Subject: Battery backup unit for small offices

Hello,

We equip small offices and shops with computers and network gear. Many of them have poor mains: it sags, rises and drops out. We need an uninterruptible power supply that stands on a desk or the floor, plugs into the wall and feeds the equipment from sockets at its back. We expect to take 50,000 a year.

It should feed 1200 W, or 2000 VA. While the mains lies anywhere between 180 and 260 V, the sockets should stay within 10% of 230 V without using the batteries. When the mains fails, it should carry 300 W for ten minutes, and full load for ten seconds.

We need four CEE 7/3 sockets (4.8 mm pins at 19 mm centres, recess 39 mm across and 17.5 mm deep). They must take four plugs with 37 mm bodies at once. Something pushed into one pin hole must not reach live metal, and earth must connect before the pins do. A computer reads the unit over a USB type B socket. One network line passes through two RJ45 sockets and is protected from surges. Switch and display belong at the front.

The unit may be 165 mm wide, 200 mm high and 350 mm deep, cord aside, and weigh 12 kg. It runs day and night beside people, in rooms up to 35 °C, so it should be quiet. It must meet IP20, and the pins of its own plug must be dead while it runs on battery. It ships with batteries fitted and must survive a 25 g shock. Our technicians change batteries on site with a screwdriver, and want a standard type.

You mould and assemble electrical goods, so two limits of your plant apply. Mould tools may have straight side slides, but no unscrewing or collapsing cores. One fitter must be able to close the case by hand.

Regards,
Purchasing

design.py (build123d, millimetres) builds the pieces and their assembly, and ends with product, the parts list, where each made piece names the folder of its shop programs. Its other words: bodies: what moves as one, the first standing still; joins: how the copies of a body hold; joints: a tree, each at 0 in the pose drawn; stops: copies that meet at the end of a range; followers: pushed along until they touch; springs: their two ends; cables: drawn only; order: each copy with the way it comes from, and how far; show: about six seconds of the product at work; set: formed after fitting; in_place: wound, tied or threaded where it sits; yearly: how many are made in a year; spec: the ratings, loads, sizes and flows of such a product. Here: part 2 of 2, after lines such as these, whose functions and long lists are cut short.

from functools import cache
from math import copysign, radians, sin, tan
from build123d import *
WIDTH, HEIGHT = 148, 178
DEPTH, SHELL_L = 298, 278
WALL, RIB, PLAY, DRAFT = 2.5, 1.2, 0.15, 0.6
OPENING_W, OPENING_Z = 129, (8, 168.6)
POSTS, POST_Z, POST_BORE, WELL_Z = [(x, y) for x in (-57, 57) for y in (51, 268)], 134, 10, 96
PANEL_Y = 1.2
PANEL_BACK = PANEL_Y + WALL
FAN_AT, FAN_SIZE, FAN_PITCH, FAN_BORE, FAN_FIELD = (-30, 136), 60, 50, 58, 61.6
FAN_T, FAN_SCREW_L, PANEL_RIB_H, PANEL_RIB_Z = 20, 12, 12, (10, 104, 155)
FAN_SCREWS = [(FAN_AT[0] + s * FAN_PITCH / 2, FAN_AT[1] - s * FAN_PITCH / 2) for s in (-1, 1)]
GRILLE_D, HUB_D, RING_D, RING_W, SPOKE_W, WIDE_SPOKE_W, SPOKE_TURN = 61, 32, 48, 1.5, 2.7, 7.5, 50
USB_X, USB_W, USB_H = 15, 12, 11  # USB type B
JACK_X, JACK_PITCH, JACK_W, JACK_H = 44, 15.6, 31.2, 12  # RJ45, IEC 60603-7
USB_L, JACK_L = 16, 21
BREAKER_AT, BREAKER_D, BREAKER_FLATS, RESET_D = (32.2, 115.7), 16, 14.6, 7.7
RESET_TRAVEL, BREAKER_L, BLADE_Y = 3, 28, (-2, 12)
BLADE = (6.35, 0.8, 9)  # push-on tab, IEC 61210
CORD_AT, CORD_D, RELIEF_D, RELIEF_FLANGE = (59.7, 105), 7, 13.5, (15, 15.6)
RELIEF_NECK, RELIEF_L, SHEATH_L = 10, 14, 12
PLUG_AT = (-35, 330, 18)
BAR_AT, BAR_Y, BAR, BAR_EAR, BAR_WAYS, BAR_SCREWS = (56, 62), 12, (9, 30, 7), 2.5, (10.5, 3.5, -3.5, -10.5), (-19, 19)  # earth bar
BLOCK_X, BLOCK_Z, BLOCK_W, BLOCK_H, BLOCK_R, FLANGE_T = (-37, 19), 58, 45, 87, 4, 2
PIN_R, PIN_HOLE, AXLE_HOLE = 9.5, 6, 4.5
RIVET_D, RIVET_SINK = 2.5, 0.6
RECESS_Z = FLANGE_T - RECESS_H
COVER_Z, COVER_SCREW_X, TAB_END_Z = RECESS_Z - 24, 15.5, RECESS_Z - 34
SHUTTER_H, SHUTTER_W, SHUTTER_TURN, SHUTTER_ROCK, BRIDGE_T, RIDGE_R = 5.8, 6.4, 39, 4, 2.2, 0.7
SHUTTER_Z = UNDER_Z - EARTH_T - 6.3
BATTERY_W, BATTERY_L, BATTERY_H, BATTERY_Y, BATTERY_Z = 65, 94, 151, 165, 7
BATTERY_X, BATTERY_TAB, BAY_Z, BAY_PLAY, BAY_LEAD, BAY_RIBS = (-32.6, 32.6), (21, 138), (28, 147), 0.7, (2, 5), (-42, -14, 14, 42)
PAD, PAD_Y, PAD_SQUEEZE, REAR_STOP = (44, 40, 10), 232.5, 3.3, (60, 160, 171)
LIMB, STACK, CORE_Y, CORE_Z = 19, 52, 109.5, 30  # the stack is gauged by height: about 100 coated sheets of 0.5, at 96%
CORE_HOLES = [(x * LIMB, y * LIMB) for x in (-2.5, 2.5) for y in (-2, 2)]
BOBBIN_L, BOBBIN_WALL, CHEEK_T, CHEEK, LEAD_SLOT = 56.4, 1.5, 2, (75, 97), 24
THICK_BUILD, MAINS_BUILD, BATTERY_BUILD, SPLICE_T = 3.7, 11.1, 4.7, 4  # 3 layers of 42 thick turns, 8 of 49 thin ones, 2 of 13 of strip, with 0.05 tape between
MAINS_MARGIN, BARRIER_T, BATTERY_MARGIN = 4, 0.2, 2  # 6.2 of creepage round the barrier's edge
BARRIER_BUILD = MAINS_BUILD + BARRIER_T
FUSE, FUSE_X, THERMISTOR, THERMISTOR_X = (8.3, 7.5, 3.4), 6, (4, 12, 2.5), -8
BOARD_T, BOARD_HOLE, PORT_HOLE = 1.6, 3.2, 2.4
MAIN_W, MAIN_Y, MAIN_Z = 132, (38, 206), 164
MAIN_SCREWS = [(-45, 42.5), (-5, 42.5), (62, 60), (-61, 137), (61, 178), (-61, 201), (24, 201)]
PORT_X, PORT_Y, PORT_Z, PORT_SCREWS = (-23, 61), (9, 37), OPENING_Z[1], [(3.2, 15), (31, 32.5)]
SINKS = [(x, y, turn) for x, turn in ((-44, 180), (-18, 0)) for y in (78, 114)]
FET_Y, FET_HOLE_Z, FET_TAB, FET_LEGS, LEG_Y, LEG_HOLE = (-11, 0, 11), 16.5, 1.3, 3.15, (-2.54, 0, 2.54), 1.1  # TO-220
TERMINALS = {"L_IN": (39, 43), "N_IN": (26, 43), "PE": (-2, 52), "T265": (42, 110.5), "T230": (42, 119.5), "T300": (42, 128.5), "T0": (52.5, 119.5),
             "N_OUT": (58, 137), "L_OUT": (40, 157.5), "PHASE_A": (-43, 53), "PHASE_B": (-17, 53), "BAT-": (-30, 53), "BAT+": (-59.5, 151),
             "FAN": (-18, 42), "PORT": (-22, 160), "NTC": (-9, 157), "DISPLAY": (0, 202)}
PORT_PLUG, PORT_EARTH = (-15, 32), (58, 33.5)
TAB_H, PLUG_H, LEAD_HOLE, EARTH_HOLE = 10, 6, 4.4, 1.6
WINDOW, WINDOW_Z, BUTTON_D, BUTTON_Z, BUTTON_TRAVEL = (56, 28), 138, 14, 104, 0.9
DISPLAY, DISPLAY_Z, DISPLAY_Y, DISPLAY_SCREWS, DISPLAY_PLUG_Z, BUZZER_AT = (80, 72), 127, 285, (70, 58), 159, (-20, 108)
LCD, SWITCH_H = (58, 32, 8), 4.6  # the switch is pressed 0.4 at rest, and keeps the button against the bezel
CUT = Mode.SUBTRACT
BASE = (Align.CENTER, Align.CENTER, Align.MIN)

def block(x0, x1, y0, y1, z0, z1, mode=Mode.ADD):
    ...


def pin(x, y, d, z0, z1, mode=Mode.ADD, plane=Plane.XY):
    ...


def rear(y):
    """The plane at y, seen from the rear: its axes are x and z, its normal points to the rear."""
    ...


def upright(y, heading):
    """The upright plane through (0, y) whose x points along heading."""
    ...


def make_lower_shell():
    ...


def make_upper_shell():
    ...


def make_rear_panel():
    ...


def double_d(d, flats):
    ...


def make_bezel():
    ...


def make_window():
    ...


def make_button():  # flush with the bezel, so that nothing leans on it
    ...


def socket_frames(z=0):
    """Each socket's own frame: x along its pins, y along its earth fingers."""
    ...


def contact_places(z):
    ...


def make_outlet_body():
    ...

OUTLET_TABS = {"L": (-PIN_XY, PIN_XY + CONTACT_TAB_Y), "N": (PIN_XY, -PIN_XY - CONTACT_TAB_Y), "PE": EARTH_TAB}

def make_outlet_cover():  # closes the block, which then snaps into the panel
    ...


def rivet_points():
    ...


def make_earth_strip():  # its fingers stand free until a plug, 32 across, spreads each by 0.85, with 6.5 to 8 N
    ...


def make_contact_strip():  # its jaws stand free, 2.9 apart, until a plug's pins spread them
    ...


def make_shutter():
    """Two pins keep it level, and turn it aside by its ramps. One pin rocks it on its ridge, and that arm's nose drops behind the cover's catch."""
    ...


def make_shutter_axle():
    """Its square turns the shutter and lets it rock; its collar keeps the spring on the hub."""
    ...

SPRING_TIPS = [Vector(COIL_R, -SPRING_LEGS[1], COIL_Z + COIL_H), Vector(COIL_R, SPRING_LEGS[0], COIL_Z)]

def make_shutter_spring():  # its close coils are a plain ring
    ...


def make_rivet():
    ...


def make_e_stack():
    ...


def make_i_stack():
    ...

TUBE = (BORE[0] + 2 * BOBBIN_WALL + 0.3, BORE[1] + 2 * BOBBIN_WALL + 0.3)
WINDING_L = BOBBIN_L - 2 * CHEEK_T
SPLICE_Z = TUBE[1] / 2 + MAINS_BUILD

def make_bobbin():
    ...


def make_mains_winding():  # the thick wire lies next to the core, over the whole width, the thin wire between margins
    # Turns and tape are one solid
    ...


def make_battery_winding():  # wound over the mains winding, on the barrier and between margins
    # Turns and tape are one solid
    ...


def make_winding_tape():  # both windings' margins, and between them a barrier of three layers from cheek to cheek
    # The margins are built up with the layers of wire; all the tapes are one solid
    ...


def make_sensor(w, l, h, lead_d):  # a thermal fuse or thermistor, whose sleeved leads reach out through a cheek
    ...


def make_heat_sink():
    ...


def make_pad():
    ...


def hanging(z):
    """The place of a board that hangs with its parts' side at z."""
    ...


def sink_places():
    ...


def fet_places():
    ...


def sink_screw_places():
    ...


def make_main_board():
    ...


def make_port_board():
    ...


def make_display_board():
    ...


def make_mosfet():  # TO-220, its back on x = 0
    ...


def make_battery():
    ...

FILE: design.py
def make_fan_frame():
    with BuildPart() as part:
        with BuildSketch():
            RectangleRounded(FAN_SIZE, FAN_SIZE, 4)
            Circle(FAN_BORE / 2, mode=CUT)
            with GridLocations(FAN_PITCH, FAN_PITCH, 2, 2):
                Circle(4.3 / 2, mode=CUT)
        extrude(amount=-FAN_T)
        with BuildSketch():  # its struts lie behind the grille's spokes
            for k in range(4):
                with Locations(Rot(Z=SPOKE_TURN + 90 * k) * Pos(HUB_D / 2 - SPOKE_W / 2, GRILLE_D / 4)):
                    Rectangle(SPOKE_W - 0.4, GRILLE_D / 2)
            Circle(HUB_D / 2 - 0.1)
            Circle(FAN_BORE / 2 + 0.5, mode=Mode.INTERSECT)
        extrude(amount=-2.5)
        pin(0, 0, 8, 0, -12)
    return part.part

def make_fan_rotor():
    with BuildPart() as part:
        pin(0, 0, HUB_D - 2, -3, 1 - FAN_T)
        pin(0, 0, 8.1, 0, -12, CUT)
        for k in range(6):
            with BuildSketch(Plane(Rot(Z=60 * k) * Plane.YZ.offset(12).location)):
                Polygon((-0.6, -3.5), (0.6, -3.5), (-4.4, 2 - FAN_T), (-5.6, 2 - FAN_T), align=None)
            extrude(amount=15.6)
    return part.part


def make_fan_screw():
    with BuildPart() as part:
        with BuildSketch(Plane.XZ):
            Polygon((0, -FAN_SCREW_L), (1.9, -FAN_SCREW_L), (2.4, 1.5 - FAN_SCREW_L), (2.4, -1.1), (3.5, 0), (0, 0), align=None)
        revolve(axis=Axis.Z)
        for w, l in ((4.4, 0.9), (0.9, 4.4)):
            block(-w / 2, w / 2, -l / 2, l / 2, 0, -1.8, CUT)
    return part.part


def make_breaker():
    with BuildPart() as part:
        extrude(Pos(Z=-WALL) * double_d(BREAKER_D - 0.3, BREAKER_FLATS - 0.5), WALL + 2)
        block(-9, 9, -9, 19, -WALL, -WALL - BREAKER_L)
        for turn in (45, 225):  # spring barbs
            with BuildSketch(upright(0, turn)):
                Polygon((7.3, 0), (8.6, 0), (7.3, 2), align=None)
            extrude(amount=2, both=True)
            with Locations(Rot(Z=turn) * Pos(6.7, 0, 0)):
                Box(0.6, 5, 2 * WALL, mode=CUT)
        for y in BLADE_Y:
            block(-BLADE[0] / 2, BLADE[0] / 2, y - BLADE[1] / 2, y + BLADE[1] / 2, -WALL - BREAKER_L, -WALL - BREAKER_L - BLADE[2])
        pin(0, 0, RESET_D + 0.2, 2, -8, CUT)
    return part.part


def make_reset_button():
    with BuildPart() as part:
        pin(0, 0, RESET_D, -8, 4)
        fillet(part.edges().sort_by(Axis.Z)[-1], 0.5)
    return part.part


def make_usb_socket():  # its face at z = 0, the board along y = 0
    with BuildPart() as part:
        block(-USB_W / 2, USB_W / 2, 0, -USB_H, 0, -USB_L)
        with BuildSketch() as mouth:
            with Locations((0, -USB_H / 2)):
                Rectangle(8.45, 7.8)
            chamfer(mouth.vertices().group_by(Axis.Y)[0], 1.5)
            with Locations((0, -USB_H / 2)):
                Rectangle(5.6, 3.2, mode=CUT)
        extrude(amount=-9, mode=CUT)
    return part.part


def make_twin_jack():
    with BuildPart() as part:
        block(-JACK_W / 2, JACK_W / 2, 0, -JACK_H, 0, -JACK_L)
        for x in (-JACK_PITCH / 2, JACK_PITCH / 2):
            for w, top in ((11.9, -4.3), (6.3, -2.7), (4.1, 0)):
                block(x - w / 2, x + w / 2, top, -11.2, 0, -15, CUT)
    return part.part


def make_jack_contacts():
    with BuildPart() as part:
        with BuildSketch(Plane((0, 0, -14.5))):
            with Locations((0, -10.5)):
                Rectangle(8, 1.4)
        extrude(amount=-0.5)
        for k in range(8):
            with BuildSketch(Plane.YZ.offset((k - 3.5) * 1.02)):
                Polygon((-11.2, -1.5), (-11.2, -2.5), (-10, -14.6), (-9.5, -14.6), (-9.9, -2.5), align=None)
            extrude(amount=0.22, both=True)
    return part.part


def make_strain_relief():
    (w, h), edge = RELIEF_FLANGE, OPENING_W / 2 - CORD_AT[0] - 0.5
    with BuildPart() as part:
        block(-w / 2, w / 2, -h / 2, h / 2, PANEL_Y + 0.1, PANEL_Y + 1.3)
        with Locations((0, 0, PANEL_Y + 1.3)):
            Cone(RELIEF_D / 2, 5.1, RELIEF_L, align=BASE)
        block(-w / 2, edge, -h / 2, h / 2, 0, PANEL_Y + 0.1)
        block(-RELIEF_NECK / 2, edge, -RELIEF_NECK / 2, RELIEF_NECK / 2, 0, -WALL)
        block(-w / 2, edge, 0.2 - h / 2, h / 2 - 0.2, -WALL, -WALL - 2)
        pin(0, 0, CORD_D, PANEL_Y + RELIEF_L + 2, -SHEATH_L)
    return part.part


def make_earth_bar():  # a clamp screw for each wire, and an ear at each end
    w, l, h = BAR
    with BuildPart() as part:
        block(-w / 2, w / 2, -l / 2, l / 2, 0, h)
        block(-w / 2, w / 2, BAR_SCREWS[0] - 4, BAR_SCREWS[1] + 4, 0, BAR_EAR)
        for y in BAR_SCREWS:
            pin(0, y, BOARD_HOLE, 0, BAR_EAR, CUT)
        for y in BAR_WAYS:
            pin(0, y, 3.5, 1, h, CUT)
            pin(y, h / 2, 5.6, -w / 2, -w / 2 - 2.4, plane=Plane.YZ)
    return part.part


def make_plug():  # CEE 7/7
    r = PLUG_AT[2]
    with BuildPart() as part:
        with BuildSketch(Plane.XZ):
            Polygon((0, 0), (0, -55), (5, -55), (7, -40), (14, -26), (r, -19), (r, 0), align=None)
        revolve(axis=Axis.Z)
        for x in (-PIN_R, PIN_R):
            pin(x, 0, 4.8, 0, 19)
        fillet(part.edges().group_by(Axis.Z)[-1], 2)
        with BuildSketch():
            with GridLocations(2 * r + 1, r + 3.5, 2, 2):  # flats beside the two guide ribs
                Rectangle(4, r)
            with GridLocations(0, 2 * r, 1, 2):  # grooves down to the earth contacts, 32 across
                Rectangle(4, 2 * r - 32)
            with Locations((0, 10)):  # socket for a type E outlet's earth pin
                Circle(2.7)
        extrude(amount=-18, mode=CUT)
    return part.part


def make_lcd():
    with BuildPart() as part:
        block(-LCD[0] / 2, LCD[0] / 2, -LCD[1] / 2, LCD[1] / 2, 0, LCD[2])
        block(2 - LCD[0] / 2, LCD[0] / 2 - 2, 3 - LCD[1] / 2, LCD[1] / 2 - 3, 0, LCD[2] - 3, CUT)
    return part.part


def make_switch():
    with BuildPart() as part:
        block(-3, 3, -3, 3, 0, 3.5)
        pin(0, 0, 3.6, 2.5 - BUTTON_TRAVEL, 3.5, CUT)
    return part.part


def make_plunger():
    with BuildPart() as part:
        pin(0, 0, 3.5, 2.5, SWITCH_H)
    return part.part


def make_screw(d, length, head_d, head_h, point):
    with BuildPart() as part:
        pin(0, 0, head_d, 0, head_h)
        fillet(part.edges().sort_by(Axis.Z)[-1], head_h * 0.5)
        pin(0, 0, d, 0, point - length)
        with Locations(Location((0, 0, point - length), (180, 0, 0))):
            Cone(d / 2, max(d / 2 - point, d / 10), point, align=BASE)
        for w, l in ((d, d / 4), (d / 4, d)):
            block(-w / 2, w / 2, -l / 2, l / 2, head_h, head_h * 0.4, CUT)
    return part.part


def tapping(d, length):
    return make_screw(d, length, 1.9 * d, 0.83 * d, 0.8 * d)


# Places
def on_panel(x, z, y=PANEL_Y):
    return rear(y).location * Pos(x, z)


def on_front(z, y, x=0):
    return Plane((x, y, z), x_dir=(-1, 0, 0), z_dir=(0, 1, 0)).location


BLOCKS = [on_panel(x, BLOCK_Z) for x in BLOCK_X]
SHUTTERS = [b * frame.location for b in BLOCKS for frame in socket_frames(SHUTTER_Z)]
CORE = Pos(0, CORE_Y, CORE_Z + STACK / 2)
EARTH_BAR = on_front(BAR_AT[1], BAR_Y, BAR_AT[0])
UP = (180, 0, 0)

if __name__ == "__main__":
    body, cover, earth, contact, shutter, spring, rivet = (make_outlet_body(), make_outlet_cover(), make_earth_strip(), make_contact_strip(), make_shutter(), make_shutter_spring(), make_rivet())
    sink, mosfet, battery, pad, contacts, fan_screw = (make_heat_sink(), make_mosfet(), make_battery(), make_pad(), make_jack_contacts(), make_fan_screw())
    case_screw, core_screw, cover_screw, board_screw, port_screw = tapping(4.2, 50), tapping(4.2, 70), tapping(2.9, 32), tapping(2.9, 9.5), tapping(2.2, 6.5)
    m3, axle = make_screw(3, 6, 5.6, 2.4, 0.35), make_shutter_axle()
    assembly = Compound(children=[
        make_lower_shell(),  # Lower shell-1
        make_upper_shell(),  # Upper shell-1
        make_rear_panel(),  # Rear panel-1
        make_bezel(),  # Bezel-1
        *[Location((x, y, WELL_Z), UP) * case_screw for x, y in POSTS],  # Case screw
        *[b * body for b in BLOCKS],  # Outlet body
        *[b * cover for b in BLOCKS],  # Outlet cover
        *[b * earth for b in BLOCKS],  # Earth strip
        *[b * place * contact for b in BLOCKS for place in contact_places(COVER_Z)],  # Contact strip
        *[b * Pos(x, y, RECESS_Z - RIVET_SINK) * rivet for b in BLOCKS for x, y in rivet_points()],  # Rivet
        *[place * shutter for place in SHUTTERS],  # Shutter
        *[place * axle for place in SHUTTERS],  # Shutter axle
        *[place * spring for place in SHUTTERS],  # Shutter spring
        *[b * Location((s * COVER_SCREW_X, 0, COVER_Z), UP) * cover_screw for b in BLOCKS for s in (-1, 1)],  # Cover screw
        on_panel(*FAN_AT, PANEL_BACK) * make_fan_frame(),  # Fan frame-1
        on_panel(*FAN_AT, PANEL_BACK) * make_fan_rotor(),  # Fan rotor-1
        *[on_panel(*at, PANEL_Y + 0.6) * fan_screw for at in FAN_SCREWS],  # Fan screw
        on_panel(*BREAKER_AT) * make_breaker(),  # Breaker-1
        on_panel(*BREAKER_AT) * make_reset_button(),  # Reset button-1
        on_panel(*CORD_AT) * make_strain_relief(),  # Strain relief-1

        EARTH_BAR * make_earth_bar(),  # Earth bar-1
        *[EARTH_BAR * Pos(0, y, BAR_EAR) * board_screw for y in BAR_SCREWS],  # Bar screw
        Location(PLUG_AT, (0, -90, 0)) * Rot(Z=90) * make_plug(),  # Mains plug-1
        CORE * make_bobbin(),  # Bobbin-1
        CORE * make_mains_winding(),  # Mains winding-1
        CORE * Pos(FUSE_X, 0, SPLICE_Z) * make_sensor(*FUSE, 2.6),  # Thermal fuse-1
        CORE * Location((THERMISTOR_X, 0, SPLICE_Z), (0, 0, 180)) * make_sensor(*THERMISTOR, 1.2),  # Thermistor-1
        CORE * make_winding_tape(),  # Winding tape-1
        CORE * make_battery_winding(),  # Battery winding-1
        CORE * make_e_stack(),  # E stack-1
        CORE * make_i_stack(),  # I stack-1
        *[CORE * Pos(x, y, STACK / 2) * core_screw for x, y in CORE_HOLES],  # Core screw
        *[Pos(x, BATTERY_Y, BATTERY_Z) * battery for x in BATTERY_X],  # Battery
        *[Pos(x, PAD_Y, BATTERY_Z + BATTERY_H) * pad for x in BATTERY_X],  # Pad
        hanging(MAIN_Z) * make_main_board(),  # Main board-1
        *[place * sink for place in sink_places()],  # Heat sink
        *[place * mosfet for place in fet_places()],  # MOSFET
        *[place * Location((-FET_TAB, 0, FET_HOLE_Z), (0, -90, 0)) * m3 for place in fet_places()],  # MOSFET screw
        *[place * m3 for place in sink_screw_places()],  # Sink screw
        *[Location((x, y, MAIN_Z), UP) * board_screw for x, y in MAIN_SCREWS],  # Board screw
        hanging(PORT_Z) * make_port_board(),  # Port board-1

        on_panel(USB_X, PORT_Z) * make_usb_socket(),  # USB socket-1
        on_panel(JACK_X, PORT_Z) * make_twin_jack(),  # Twin jack-1
        *[on_panel(JACK_X + s * JACK_PITCH / 2, PORT_Z) * contacts for s in (-1, 1)],  # Jack contacts
        *[Location((x, y, PORT_Z), UP) * port_screw for x, y in PORT_SCREWS],  # Port screw
        on_front(WINDOW_Z, DEPTH - WALL) * make_window(),  # Window-1
        on_front(BUTTON_Z, DEPTH - WALL) * make_button(),  # Button-1
        on_front(DISPLAY_Z, DISPLAY_Y - BOARD_T) * make_display_board(),  # Display board-1
        on_front(WINDOW_Z, DISPLAY_Y) * make_lcd(),  # LCD-1
        on_front(BUTTON_Z, DISPLAY_Y) * make_switch(),  # Switch-1
        on_front(BUTTON_Z, DISPLAY_Y) * make_plunger(),  # Switch plunger-1
        *[on_panel(0, DISPLAY_Z, DISPLAY_Y - BOARD_T) * place * board_screw for place in GridLocations(*DISPLAY_SCREWS, 2, 2)],  # Display screw
    ])


def copies(name, first, last=None, step=1):
    return [f"{name}-{k}" for k in range(first, (last or first) + 1, step)]


def made(folder, material, finish, **more):
    return {"folder": folder, "material": material, "finish": finish, **more}


def put(names, way, travel):
    return {"put": names, "from": way, "travel": travel}


def wire(d, colour, *points):
    return {"d": d, "finish": f"{colour} plastic", "through": [["frame", list(at), list(way)] for at, way in points]}


X, Y, Z, NX, NY, NZ = (1, 0, 0), (0, 1, 0), (0, 0, 1), (-1, 0, 0), (0, -1, 0), (0, 0, -1)
CASE, SOCKET = "#3c3c3c plastic", "#383838 plastic"
FAN, BREAKER, JACK, SWITCH = "fan 60 x 60 x 20, 24 V 1.7 W", "thermal circuit breaker 250 V 10 A, snap-in", "twin RJ45 jack, right angle", "long-travel tactile switch 6 x 6 x 5, stroke 1.3, 3.5 N"


def terminal(name, way, height=TAB_H):
    return (*TERMINALS[name], MAIN_Z - height), way


def outlet_tab(name, b, way):
    return tuple((BLOCKS[b] * Pos(*OUTLET_TABS[name], TAB_END_Z)).position), way


def breaker_blade(k, way):
    return (BREAKER_AT[0], PANEL_BACK + BREAKER_L + BLADE[2], BREAKER_AT[1] + BLADE_Y[k]), way


def battery_tab(b, side, way):
    return (BATTERY_X[b] + side * BATTERY_TAB[0], BATTERY_Y - 3 - BLADE[1] / 2, BATTERY_Z + BATTERY_TAB[1] - BLADE[2]), way


def winding_end(x, build, way, margin=0):
    """Where a lead leaves its layer for the front (Y) or the rear cheek's slot."""
    return (x, CORE_Y + way[1] * (WINDING_L / 2 - margin), CORE_Z + (STACK + TUBE[1]) / 2 + build), way


def sensor_lead(x, size, side, way, end):
    return (x + side * size[0] / 4, CORE_Y + end * BOBBIN_L / 2, CORE_Z + STACK / 2 + SPLICE_Z + size[2] / 2), way


def earth_way(k, way):
    return (BAR_AT[0], BAR_Y + BAR[2] - 1, BAR_AT[1] + BAR_WAYS[k]), way


def ribbon(colours, pitch, *points):
    return [wire(0.9, colour, *[((x + pitch * (k - (len(colours) - 1) / 2), y, z), way) for (x, y, z), way in points]) for k, colour in enumerate(colours)]


SHEATH_END = (CORD_AT[0], PANEL_Y + SHEATH_L, CORD_AT[1]), Y
CORE_D, HEAVY_D, EARTH = 2.6, 5, "#8fb32a"
# Push-on receptacles (flag type on the outlets), ring lugs with their screws, and cable ties are left out
CABLES = [  # leads to the main board are long enough to lay the upper shell on its roof beside the cord's side; closed, they lie looped beside the transformer
    # The cord is 1.5 m long; a third of it is drawn
    wire(CORD_D, "black", ((CORD_AT[0], -RELIEF_L - 2, CORD_AT[1]), NY), ((CORD_AT[0], -48, 68), NZ), ((CORD_AT[0] + 3, -48, 32), NZ), ((74, -10, CORD_D / 2), Y), ((74, 290, CORD_D / 2), Y), ((PLUG_AT[0] + 55, *PLUG_AT[1:]), NX)),
    # Mains in: live through the breaker; earth to the earth bar, and from there to each outlet block and to the boards
    wire(CORE_D, "brown", SHEATH_END, ((47, 38, 109), Y), ((39, 52, 112), NX), breaker_blade(0, NY)),
    wire(CORE_D, "brown", breaker_blade(1, Y), ((38, 72, 112), Y), ((40, 102, 110), Y), ((41, 114, 118), Z), ((40, 76, 127), NY), terminal("L_IN", Z)),
    wire(CORE_D, "blue", SHEATH_END, ((54, 38, 118), Y), ((45, 62, 118), Y), ((35, 84, 118), Y), ((29, 96, 118), NX), ((24, 68, 121), NY), terminal("N_IN", Z)),
    wire(CORE_D, EARTH, SHEATH_END, ((63, 32, 101), Y), ((63, 39, 86), NZ), earth_way(0, NY)),
    wire(CORE_D, EARTH, earth_way(1, Y), ((46, 40, 74), Y), ((43, 55, 88), Z), ((33, 62, 96), NX), outlet_tab("PE", 1, NY)),
    wire(CORE_D, EARTH, earth_way(2, Y), ((46, 38, 60), Y), ((36, 55, 66), NX), ((-8, 56, 82), NX), ((-24, 62, 95), NX), outlet_tab("PE", 0, NY)),
    wire(CORE_D, EARTH, earth_way(3, Y), ((45, 42, 54), Y), ((49, 54, 78), Z), ((43, 72, 97), Y), ((41, 96, 103), Y), ((28, 110, 111), NX), ((8, 80, 120), NY), terminal("PE", Z)),
    wire(2, EARTH, terminal("PE", NZ), ((12, 40, 140), X), ((46, 32, 146), X), ((*PORT_EARTH, PORT_Z), Z)),
    # Mains out, looped from one outlet block to the other
    wire(CORE_D, "brown", terminal("L_OUT", NZ), ((50, 152, 128), NZ), ((62, 146, 96), NZ), ((66, 126, 76), NY), ((63, 98, 88), NY), ((40, 68, 87), NX), ((18, 63, 94), NX), outlet_tab("L", 1, NY)),
    wire(CORE_D, "blue", terminal("N_OUT", NZ), ((61, 138, 102), NZ), ((61, 132, 68), NZ), ((61, 110, 46), NY), ((61, 86, 76), Z), ((52, 68, 90), NX), ((41, 57, 80), NZ), ((40, 55, 40), NZ), ((33, 57, 19), NX), outlet_tab("N", 1, NY)),
    *[wire(CORE_D, colour, outlet_tab(name, 1, Y), ((-8, 58, z), NX), outlet_tab(name, 0, NY)) for name, colour, z in (("L", "brown", 103), ("N", "blue", 19))],
    # Transformer: the mains winding's neutral end runs through the thermal fuse
    wire(2, "blue", winding_end(FUSE_X - 4, MAINS_BUILD - 1, Y, MAINS_MARGIN), ((FUSE_X - 4, 144, 97), Z), sensor_lead(FUSE_X, FUSE, -1, NY, 1)),
    *[wire(CORE_D, colour, start, ((22 + k, 144 + 4 * k, z), X), ((44 + 3 * k, 134, 98 - 3 * k), NY), ((46 + 3 * k, 92, 102 - 3 * k), NY), ((47 + 4 * k, 80, 116), Z), terminal(name, Z))
      for k, (name, colour, z, start) in enumerate((("T230", "brown", 94, winding_end(10, 5.5, Y)), ("T265", "yellow", 90, winding_end(6, 3.5, Y)), ("T300", "orange", 86, winding_end(2, 1.5, Y)),
                                                    ("T0", "blue", 98, sensor_lead(FUSE_X, FUSE, 1, Y, 1))))],
    # The battery winding's leads lie over the coil in one loop each, 50 across, and bend nowhere tighter than 3 times their size
    *[wire(HEAVY_D, colour, winding_end(x, BARRIER_BUILD + SPLICE_T + HEAVY_D / 2, NY, BATTERY_MARGIN), *zip(loop, (NX, Y, X, NY)), terminal(name, Z))
      for name, colour, x, loop in (("PHASE_A", "black", -2, ((-30, 58, 110), (-57, 96, 103), (-31, 122, 108), (-4, 95, 115))),
                                    ("PHASE_B", "#141c30", 6, ((-33, 51, 115), (-59, 77, 114), (-33, 105, 112), (-8, 79, 109))))],
    *[wire(0.9, "white", sensor_lead(THERMISTOR_X, THERMISTOR, s, NY, -1), ((-26, 64, 93 + s), NX), ((-54 + s, 78, 88 + s), Y), ((-54 + s, 144, 88 + s), Y), ((-34, 154 + s, 87), X),
           ((-7 + s, 150 + s, 96), Z), ((TERMINALS["NTC"][0] + s, TERMINALS["NTC"][1], MAIN_Z - PLUG_H), Z)) for s in (-1, 1)],
    # Batteries
    wire(HEAVY_D, "red", battery_tab(0, -1, NZ), ((-62, 159, 96), NZ), ((-62, 150, 52), NZ), ((-62, 112, 28), NY), ((-62, 74, 66), Z), ((-61, 92, 108), Y), ((-61, 136, 118), Y), terminal("BAT+", Z, 0)),
    wire(HEAVY_D, "black", battery_tab(0, 1, NZ), ((0, 160, 120), X), battery_tab(1, -1, Z)),
    wire(HEAVY_D, "black", battery_tab(1, 1, NZ), ((40, 160, 110), NX), ((4, 158, 106), NX), ((-30, 158, 104), NX), ((-44, 154, 116), Z), ((-31, 134, 137), NY), ((-31, 76, 138), NY), terminal("BAT-", Z, 0)),
    # Fan, port board and display; each red core ends on pin 1 of its plug, the plus
    *ribbon(("black", "red"), 2.5, ((FAN_AT[0] + 18, PANEL_BACK + FAN_T, FAN_AT[1] - 27), Y), ((1, 60, 113), Y), ((4, 120, 108), Y), ((4, 128, 116), Z), ((3, 120, 124), NY), ((-2, 60, 121), NY), ((-13, 34, 134), Z), terminal("FAN", Z, PLUG_H)),
    *ribbon(("red", "white", "green", "black"), 2, ((*PORT_PLUG, PORT_Z - PLUG_H), NZ), ((-8, 40, 136), NZ), ((-6, 62, 126), Y), ((-14, 138, 126), Y), terminal("PORT", Z, PLUG_H)),
    *ribbon(("red", "black", "white", "green", "yellow", "blue", "orange"), 1.25, terminal("DISPLAY", Y, 2), ((0, 256, 163), Y), ((0, 266, 130), NZ), ((0, 271, 70), Y), ((0, 277, 130), Z), ((0, 283, 169), Y), ((0, DISPLAY_Y + 2, DISPLAY_PLUG_Z), NZ)),
]


def outlet_steps(b):
    """One outlet block, loaded face down, closed and tested before it goes into the panel."""
    pair = (2 * b - 1, 2 * b)
    return {"group": f"outlet {b}", "steps": [
        {"put": copies("Outlet body", b)}, put(copies("Earth strip", b), Y, 45), put(copies("Rivet", 4 * b - 3, 4 * b), NY, 25),
        *[put(copies(name, *pair), Y, 35) for name in ("Shutter axle", "Shutter spring", "Shutter", "Contact strip")],
        put(copies("Outlet cover", b), Y, 50), put(copies("Cover screw", *pair), Y, 40)]}


def sink_steps(k):
    way = X if SINKS[k - 1][2] else NX
    return {"group": f"sink {k}", "steps": [{"put": copies("Heat sink", k)}, put(copies("MOSFET", 3 * k - 2, 3 * k), way, 10), put(copies("MOSFET screw", 3 * k - 2, 3 * k), way, 12)]}


product = {
    "name": "Line-interactive UPS 2200 VA",
    "yearly": 50000,
    "pieces": {
        "Lower shell": made("lower_shell", "ABS V0", CASE),
        "Upper shell": made("upper_shell", "ABS V0", CASE),
        "Rear panel": made("rear_panel", "ABS V0", CASE),
        "Bezel": made("bezel", "ABS V0", CASE),
        "Window": made("window", "PC", "clear"),
        "Button": made("button", "ABS V0", "#707070 plastic"),
        "Outlet body": made("outlet_body", "PC V0", SOCKET),
        "Outlet cover": made("outlet_cover", "PC V0", "black plastic"),
        "Shutter": made("shutter", "PA6 V0", "#555555 plastic"),
        "Shutter axle": made("shutter_axle", "PBT-GF30 V0", "black plastic"),
        "Shutter spring": made("shutter_spring", "stainless spring steel 301", "stainless steel", flexible=True),
        "Earth strip": made("earth_strip", "phosphor bronze", "nickel", flexible=True),
        "Contact strip": made("contact_strip", "phosphor bronze", "nickel", flexible=True),
        "Bobbin": made("bobbin", "PBT-GF30 V0", "black plastic"),
        "Heat sink": made("heat_sink", "aluminium 6063-T6", "aluminium"),
        "Pad": made("pad", "foam", "black foam"),
        "Main board": made("main_board", "FR4", "green"),
        "Port board": made("port_board", "FR4", "green"),
        "Display board": made("display_board", "FR4", "green"),
        "E stack": {"bought": "interlocked stack of E laminations EI 114 x 52, 0.5 coated silicon steel M400-50A", "material": "steel", "finish": "steel", "grams": 2480},
        "I stack": {"bought": "interlocked stack of I laminations EI 114 x 52, 0.5 coated silicon steel M400-50A", "material": "steel", "finish": "steel", "grams": 815},
        "Battery winding": {"bought": "enamelled copper wire 3.35 x 2.12, 26 turns, taped", "material": "copper", "finish": "#c9c25a plastic", "grams": 435},
        "Mains winding": {"bought": "enamelled copper wire 0.8 and 1.12, 514 turns with taps at 390 and 449, taped", "material": "copper", "finish": "#c9c25a plastic", "grams": 645},
        "Winding tape": {"bought": "polyester insulating tape, class B: margin tape 4 and 2 wide, barrier tape 0.06", "material": "PET", "finish": "#c9c25a plastic", "grams": 20},
        "Thermal fuse": {"bought": "thermal fuse 130 C, 250 V 15 A", "finish": "white plastic", "grams": 2},
        "Thermistor": {"bought": "thermistor NTC 10k, double insulated, 150 C", "finish": "black plastic", "grams": 1},
        "Earth bar": {"bought": "brass earth bar, 4 ways, with its clamp screws", "material": "brass C360", "finish": "brass", "grams": 18},
        "Battery": {"bought": "sealed lead-acid battery 12 V 9 Ah, 151 x 65 x 94", "material": "ABS", "finish": "black plastic", "grams": 2500},
        "MOSFET": {"bought": "MOSFET IRF3205, TO-220", "finish": "black plastic", "grams": 2},
        "Fan frame": {"bought": FAN, "material": "PBT-GF30 V0", "finish": "#2a2a2a plastic", "grams": 30},
        "Fan rotor": {"bought": FAN, "material": "PBT-GF30 V0", "finish": "#2a2a2a plastic", "grams": 20},
        "Breaker": {"bought": BREAKER, "material": "PA6 V0", "finish": "#303030 plastic", "grams": 18},
        "Reset button": {"bought": BREAKER, "material": "PA6 V0", "finish": "#f03038 plastic", "grams": 1},
        "USB socket": {"bought": "USB type B socket, right angle", "finish": "nickel", "grams": 4},
        "Twin jack": {"bought": JACK, "material": "PBT-GF30 V0", "finish": "#303030 plastic", "grams": 7},
        "Jack contacts": {"bought": JACK, "material": "phosphor bronze", "finish": "gold", "grams": 0.3},
        "Strain relief": {"bought": "moulded strain relief grommet of a cord H05VV-F 3G1.0", "material": "PVC", "finish": SOCKET, "grams": 6},
        "Mains plug": {"bought": "moulded mains plug CEE 7/7, 250 V 16 A", "material": "PVC", "finish": "black plastic", "grams": 45},
        "LCD": {"bought": "LCD module 58 x 32, I2C, 5 V", "material": "glass", "finish": "clear", "grams": 15},
        "Switch": {"bought": SWITCH, "finish": "black plastic", "grams": 0.3},
        "Switch plunger": {"bought": SWITCH, "finish": "black plastic", "grams": 0.1},
        "Rivet": {"bought": "flat head rivet 2.5 x 4", "material": "brass C260", "finish": "nickel", "set": True},
        "Fan screw": {"bought": "countersunk fan screw 4.8 x 12", "material": "steel", "finish": "blackened steel", "threads": [{"male": True, "d": 4.8, "pitch": -1.6, "from": [0, 0, -1.1], "to": [0, 0, -FAN_SCREW_L]}]},
        "Case screw": {"bought": "TAPPING 4.2x50"},
        "Core screw": {"bought": "TAPPING 4.2x70"},
        "Cover screw": {"bought": "TAPPING 2.9x32"},
        "Board screw": {"bought": "TAPPING 2.9x9.5"},
        "Bar screw": {"bought": "TAPPING 2.9x9.5"},
        "Display screw": {"bought": "TAPPING 2.9x9.5"},
        "Port screw": {"bought": "TAPPING 2.2x6.5"},
        "MOSFET screw": {"bought": "ISO7045 M3x6"},
        "Sink screw": {"bought": "ISO7045 M3x6"},
    },
    "bodies": {"frame": ["Lower shell-1"], "rotor": ["Fan rotor-1"], "reset": ["Reset button-1"], "button": ["Button-1"], "plunger": ["Switch plunger-1"],
               **{f"axle {k}": copies("Shutter axle", k) for k in range(1, 5)}, **{f"shutter {k}": copies("Shutter", k) for k in range(1, 5)}},
    "joins": [
        ["Breaker-1", "Rear panel-1", "snap"], ["Window-1", "Bezel-1", "glue"],
        ["USB socket-1", "Port board-1", "solder"], ["Twin jack-1", "Port board-1", "solder"], ["LCD-1", "Display board-1", "solder"], ["Switch-1", "Display board-1", "solder"],
        *[[name, "Main board-1", "solder"] for name in copies("MOSFET", 1, 12)],
        *[[f"Pad-{k}", "Upper shell-1", "glue"] for k in (1, 2)], *[[f"Outlet cover-{k}", "Rear panel-1", "snap"] for k in (1, 2)],
        *[[f"Rivet-{k}", f"Earth strip-{(k + 3) // 4}", "stake"] for k in range(1, 9)],
        ["Battery winding-1", "Bobbin-1", "linked"], ["Mains winding-1", "Bobbin-1", "linked"], ["Winding tape-1", "Bobbin-1", "linked"],
        ["E stack-1", "I stack-1", "weld"],  # pressed together, with one TIG seam down each outer joint
        ["Thermal fuse-1", "Mains winding-1", "glue"], ["Thermistor-1", "Mains winding-1", "glue"],
    ],
    "joints": [
        {"name": "fan", "type": "hinge", "on": "frame", "moves": "rotor", "at": [FAN_AT[0], PANEL_BACK, FAN_AT[1]], "axis": Y},
        {"name": "trip", "type": "slide", "on": "frame", "moves": "reset", "at": [BREAKER_AT[0], PANEL_Y, BREAKER_AT[1]], "axis": NY, "range": [0, RESET_TRAVEL]},
        {"name": "press", "type": "slide", "on": "frame", "moves": "button", "at": [0, DEPTH, BUTTON_Z], "axis": NY, "range": [0, BUTTON_TRAVEL]},
        {"name": "switch", "type": "slide", "on": "frame", "moves": "plunger", "at": [0, DISPLAY_Y, BUTTON_Z], "axis": NY, "range": [0, BUTTON_TRAVEL]},
        *[{"name": f"shutter {k}", "type": "hinge", "on": "frame", "moves": f"axle {k}", "at": list(place.position), "axis": NY, "range": [0, SHUTTER_TURN]} for k, place in enumerate(SHUTTERS, 1)],
        *[{"name": f"rock {k}", "type": "hinge", "on": f"axle {k}", "moves": f"shutter {k}", "at": list(place.position), "axis": list(Plane(place).y_dir), "range": [-SHUTTER_ROCK, SHUTTER_ROCK]}
          for k, place in enumerate(SHUTTERS, 1)],
    ],
    "stops": [{"joint": "press", "at": 0, "between": ["Button-1", "Bezel-1"]},
              *[{"joint": f"shutter {k}", "at": at, "between": [f"Shutter-{k}", f"Outlet body-{(k + 1) // 2}"]} for k in range(1, 5) for at in (0, SHUTTER_TURN)],
              *[{"joint": f"rock {k}", "at": at, "between": [f"Shutter-{k}", f"Outlet cover-{(k + 1) // 2}"]} for k in range(1, 5) for at in (-SHUTTER_ROCK, SHUTTER_ROCK)]],
    "followers": [{"joint": "switch", "between": ["Switch plunger-1", "Button-1"], "toward": -1}],
    "springs": [{"copy": f"Shutter spring-{k}", "from": ["frame", list((place * Pos(SPRING_TIPS[0])).position)], "to": [f"axle {k}", list((place * Pos(SPRING_TIPS[1])).position)]} for k, place in enumerate(SHUTTERS, 1)],
    "cables": CABLES,
    "spec": {"size": [WIDTH, DEPTH, HEIGHT], "grams": 10800, "volts": 230, "watts": 1320, "ip": 20},  # the size is the case's, without cord and plug

    "order": [
        {"put": ["Lower shell-1"]},
        {"group": "panel", "steps": [
            {"put": ["Rear panel-1"]}, put(["Earth bar-1"], Y, 45), put(copies("Bar screw", 1, 2), Y, 45),
            put(["Fan frame-1", "Fan rotor-1"], Y, 50), put(copies("Fan screw", 1, 2), NY, 15), put(["Breaker-1", "Reset button-1"], Y, 50), put(["Strain relief-1"], X, 25)]},
        put(["@panel"], Z, 135),
        outlet_steps(1), outlet_steps(2), put(["@outlet 1"], NY, 55), put(["@outlet 2"], NY, 55),  # they are wired now, while the shell is empty
        {"group": "transformer", "steps": [
            {"put": ["Bobbin-1"]}, {"put": ["Mains winding-1"], "in_place": "wound"}, put(["Thermal fuse-1", "Thermistor-1"], Z, 15),
            {"put": ["Winding tape-1"], "in_place": "wound"}, {"put": ["Battery winding-1"], "in_place": "wound"},
            put(["E stack-1"], NY, 80), put(["I stack-1"], Y, 22)]},
        put(["@transformer"], Z, 130), put(copies("Core screw", 1, 4), Z, 80),  # it is dipped in varnish and baked before it goes in
        put(["Battery-1"], Z, 130), put(["Battery-2"], Z, 155),
        {"group": "display", "steps": [{"put": ["Display board-1"]}, put(["LCD-1"], Y, 10), put(["Switch-1", "Switch plunger-1"], Y, 10)]},
        {"group": "front", "steps": [{"put": ["Bezel-1"]}, put(["Window-1", "Button-1"], NY, 35), put(["@display"], NY, 35), put(copies("Display screw", 1, 4), NY, 30)]},
        {"put": ["@front"], "path": [[0, 0, 5], [0, 40, 0]]},
        *[sink_steps(k) for k in range(1, 5)],
        {"group": "power", "steps": [{"put": ["Main board-1"]}, *[put([f"@sink {k}"], NZ, 40) for k in range(1, 5)], put(copies("Sink screw", 1, 8), Z, 10)]},
        {"group": "ports", "steps": [{"put": ["Port board-1"]}, put(["USB socket-1"], NZ, 15), put(["Twin jack-1", *copies("Jack contacts", 1, 2)], NZ, 15)]},
        {"group": "top", "steps": [{"put": ["Upper shell-1"]}, put(copies("Pad", 1, 2), NZ, 80), put(["@power"], NZ, 85), put(copies("Board screw", 1, len(MAIN_SCREWS)), NZ, 90), put(["@ports"], NZ, 85), put(copies("Port screw", 1, 2), NZ, 90)]},
        put(["@top"], Z, 95), put(copies("Case screw", 1, 4), NZ, 150), put(["Mains plug-1"], Z, 40),
    ],
    "show": [{"move": {"press": BUTTON_TRAVEL}, "seconds": 0.4}, {"move": {"press": 0}, "light": True, "seconds": 0.4},
             {"move": {f"shutter {k}": SHUTTER_TURN for k in range(1, 5)}, "seconds": 0.8}, {"move": {"fan": 1440}, "seconds": 3, "steady": True},
             {"move": {"trip": RESET_TRAVEL}, "seconds": 0.3}, {"move": {"trip": 0, **{f"shutter {k}": 0 for k in range(1, 5)}}, "seconds": 1}],
}
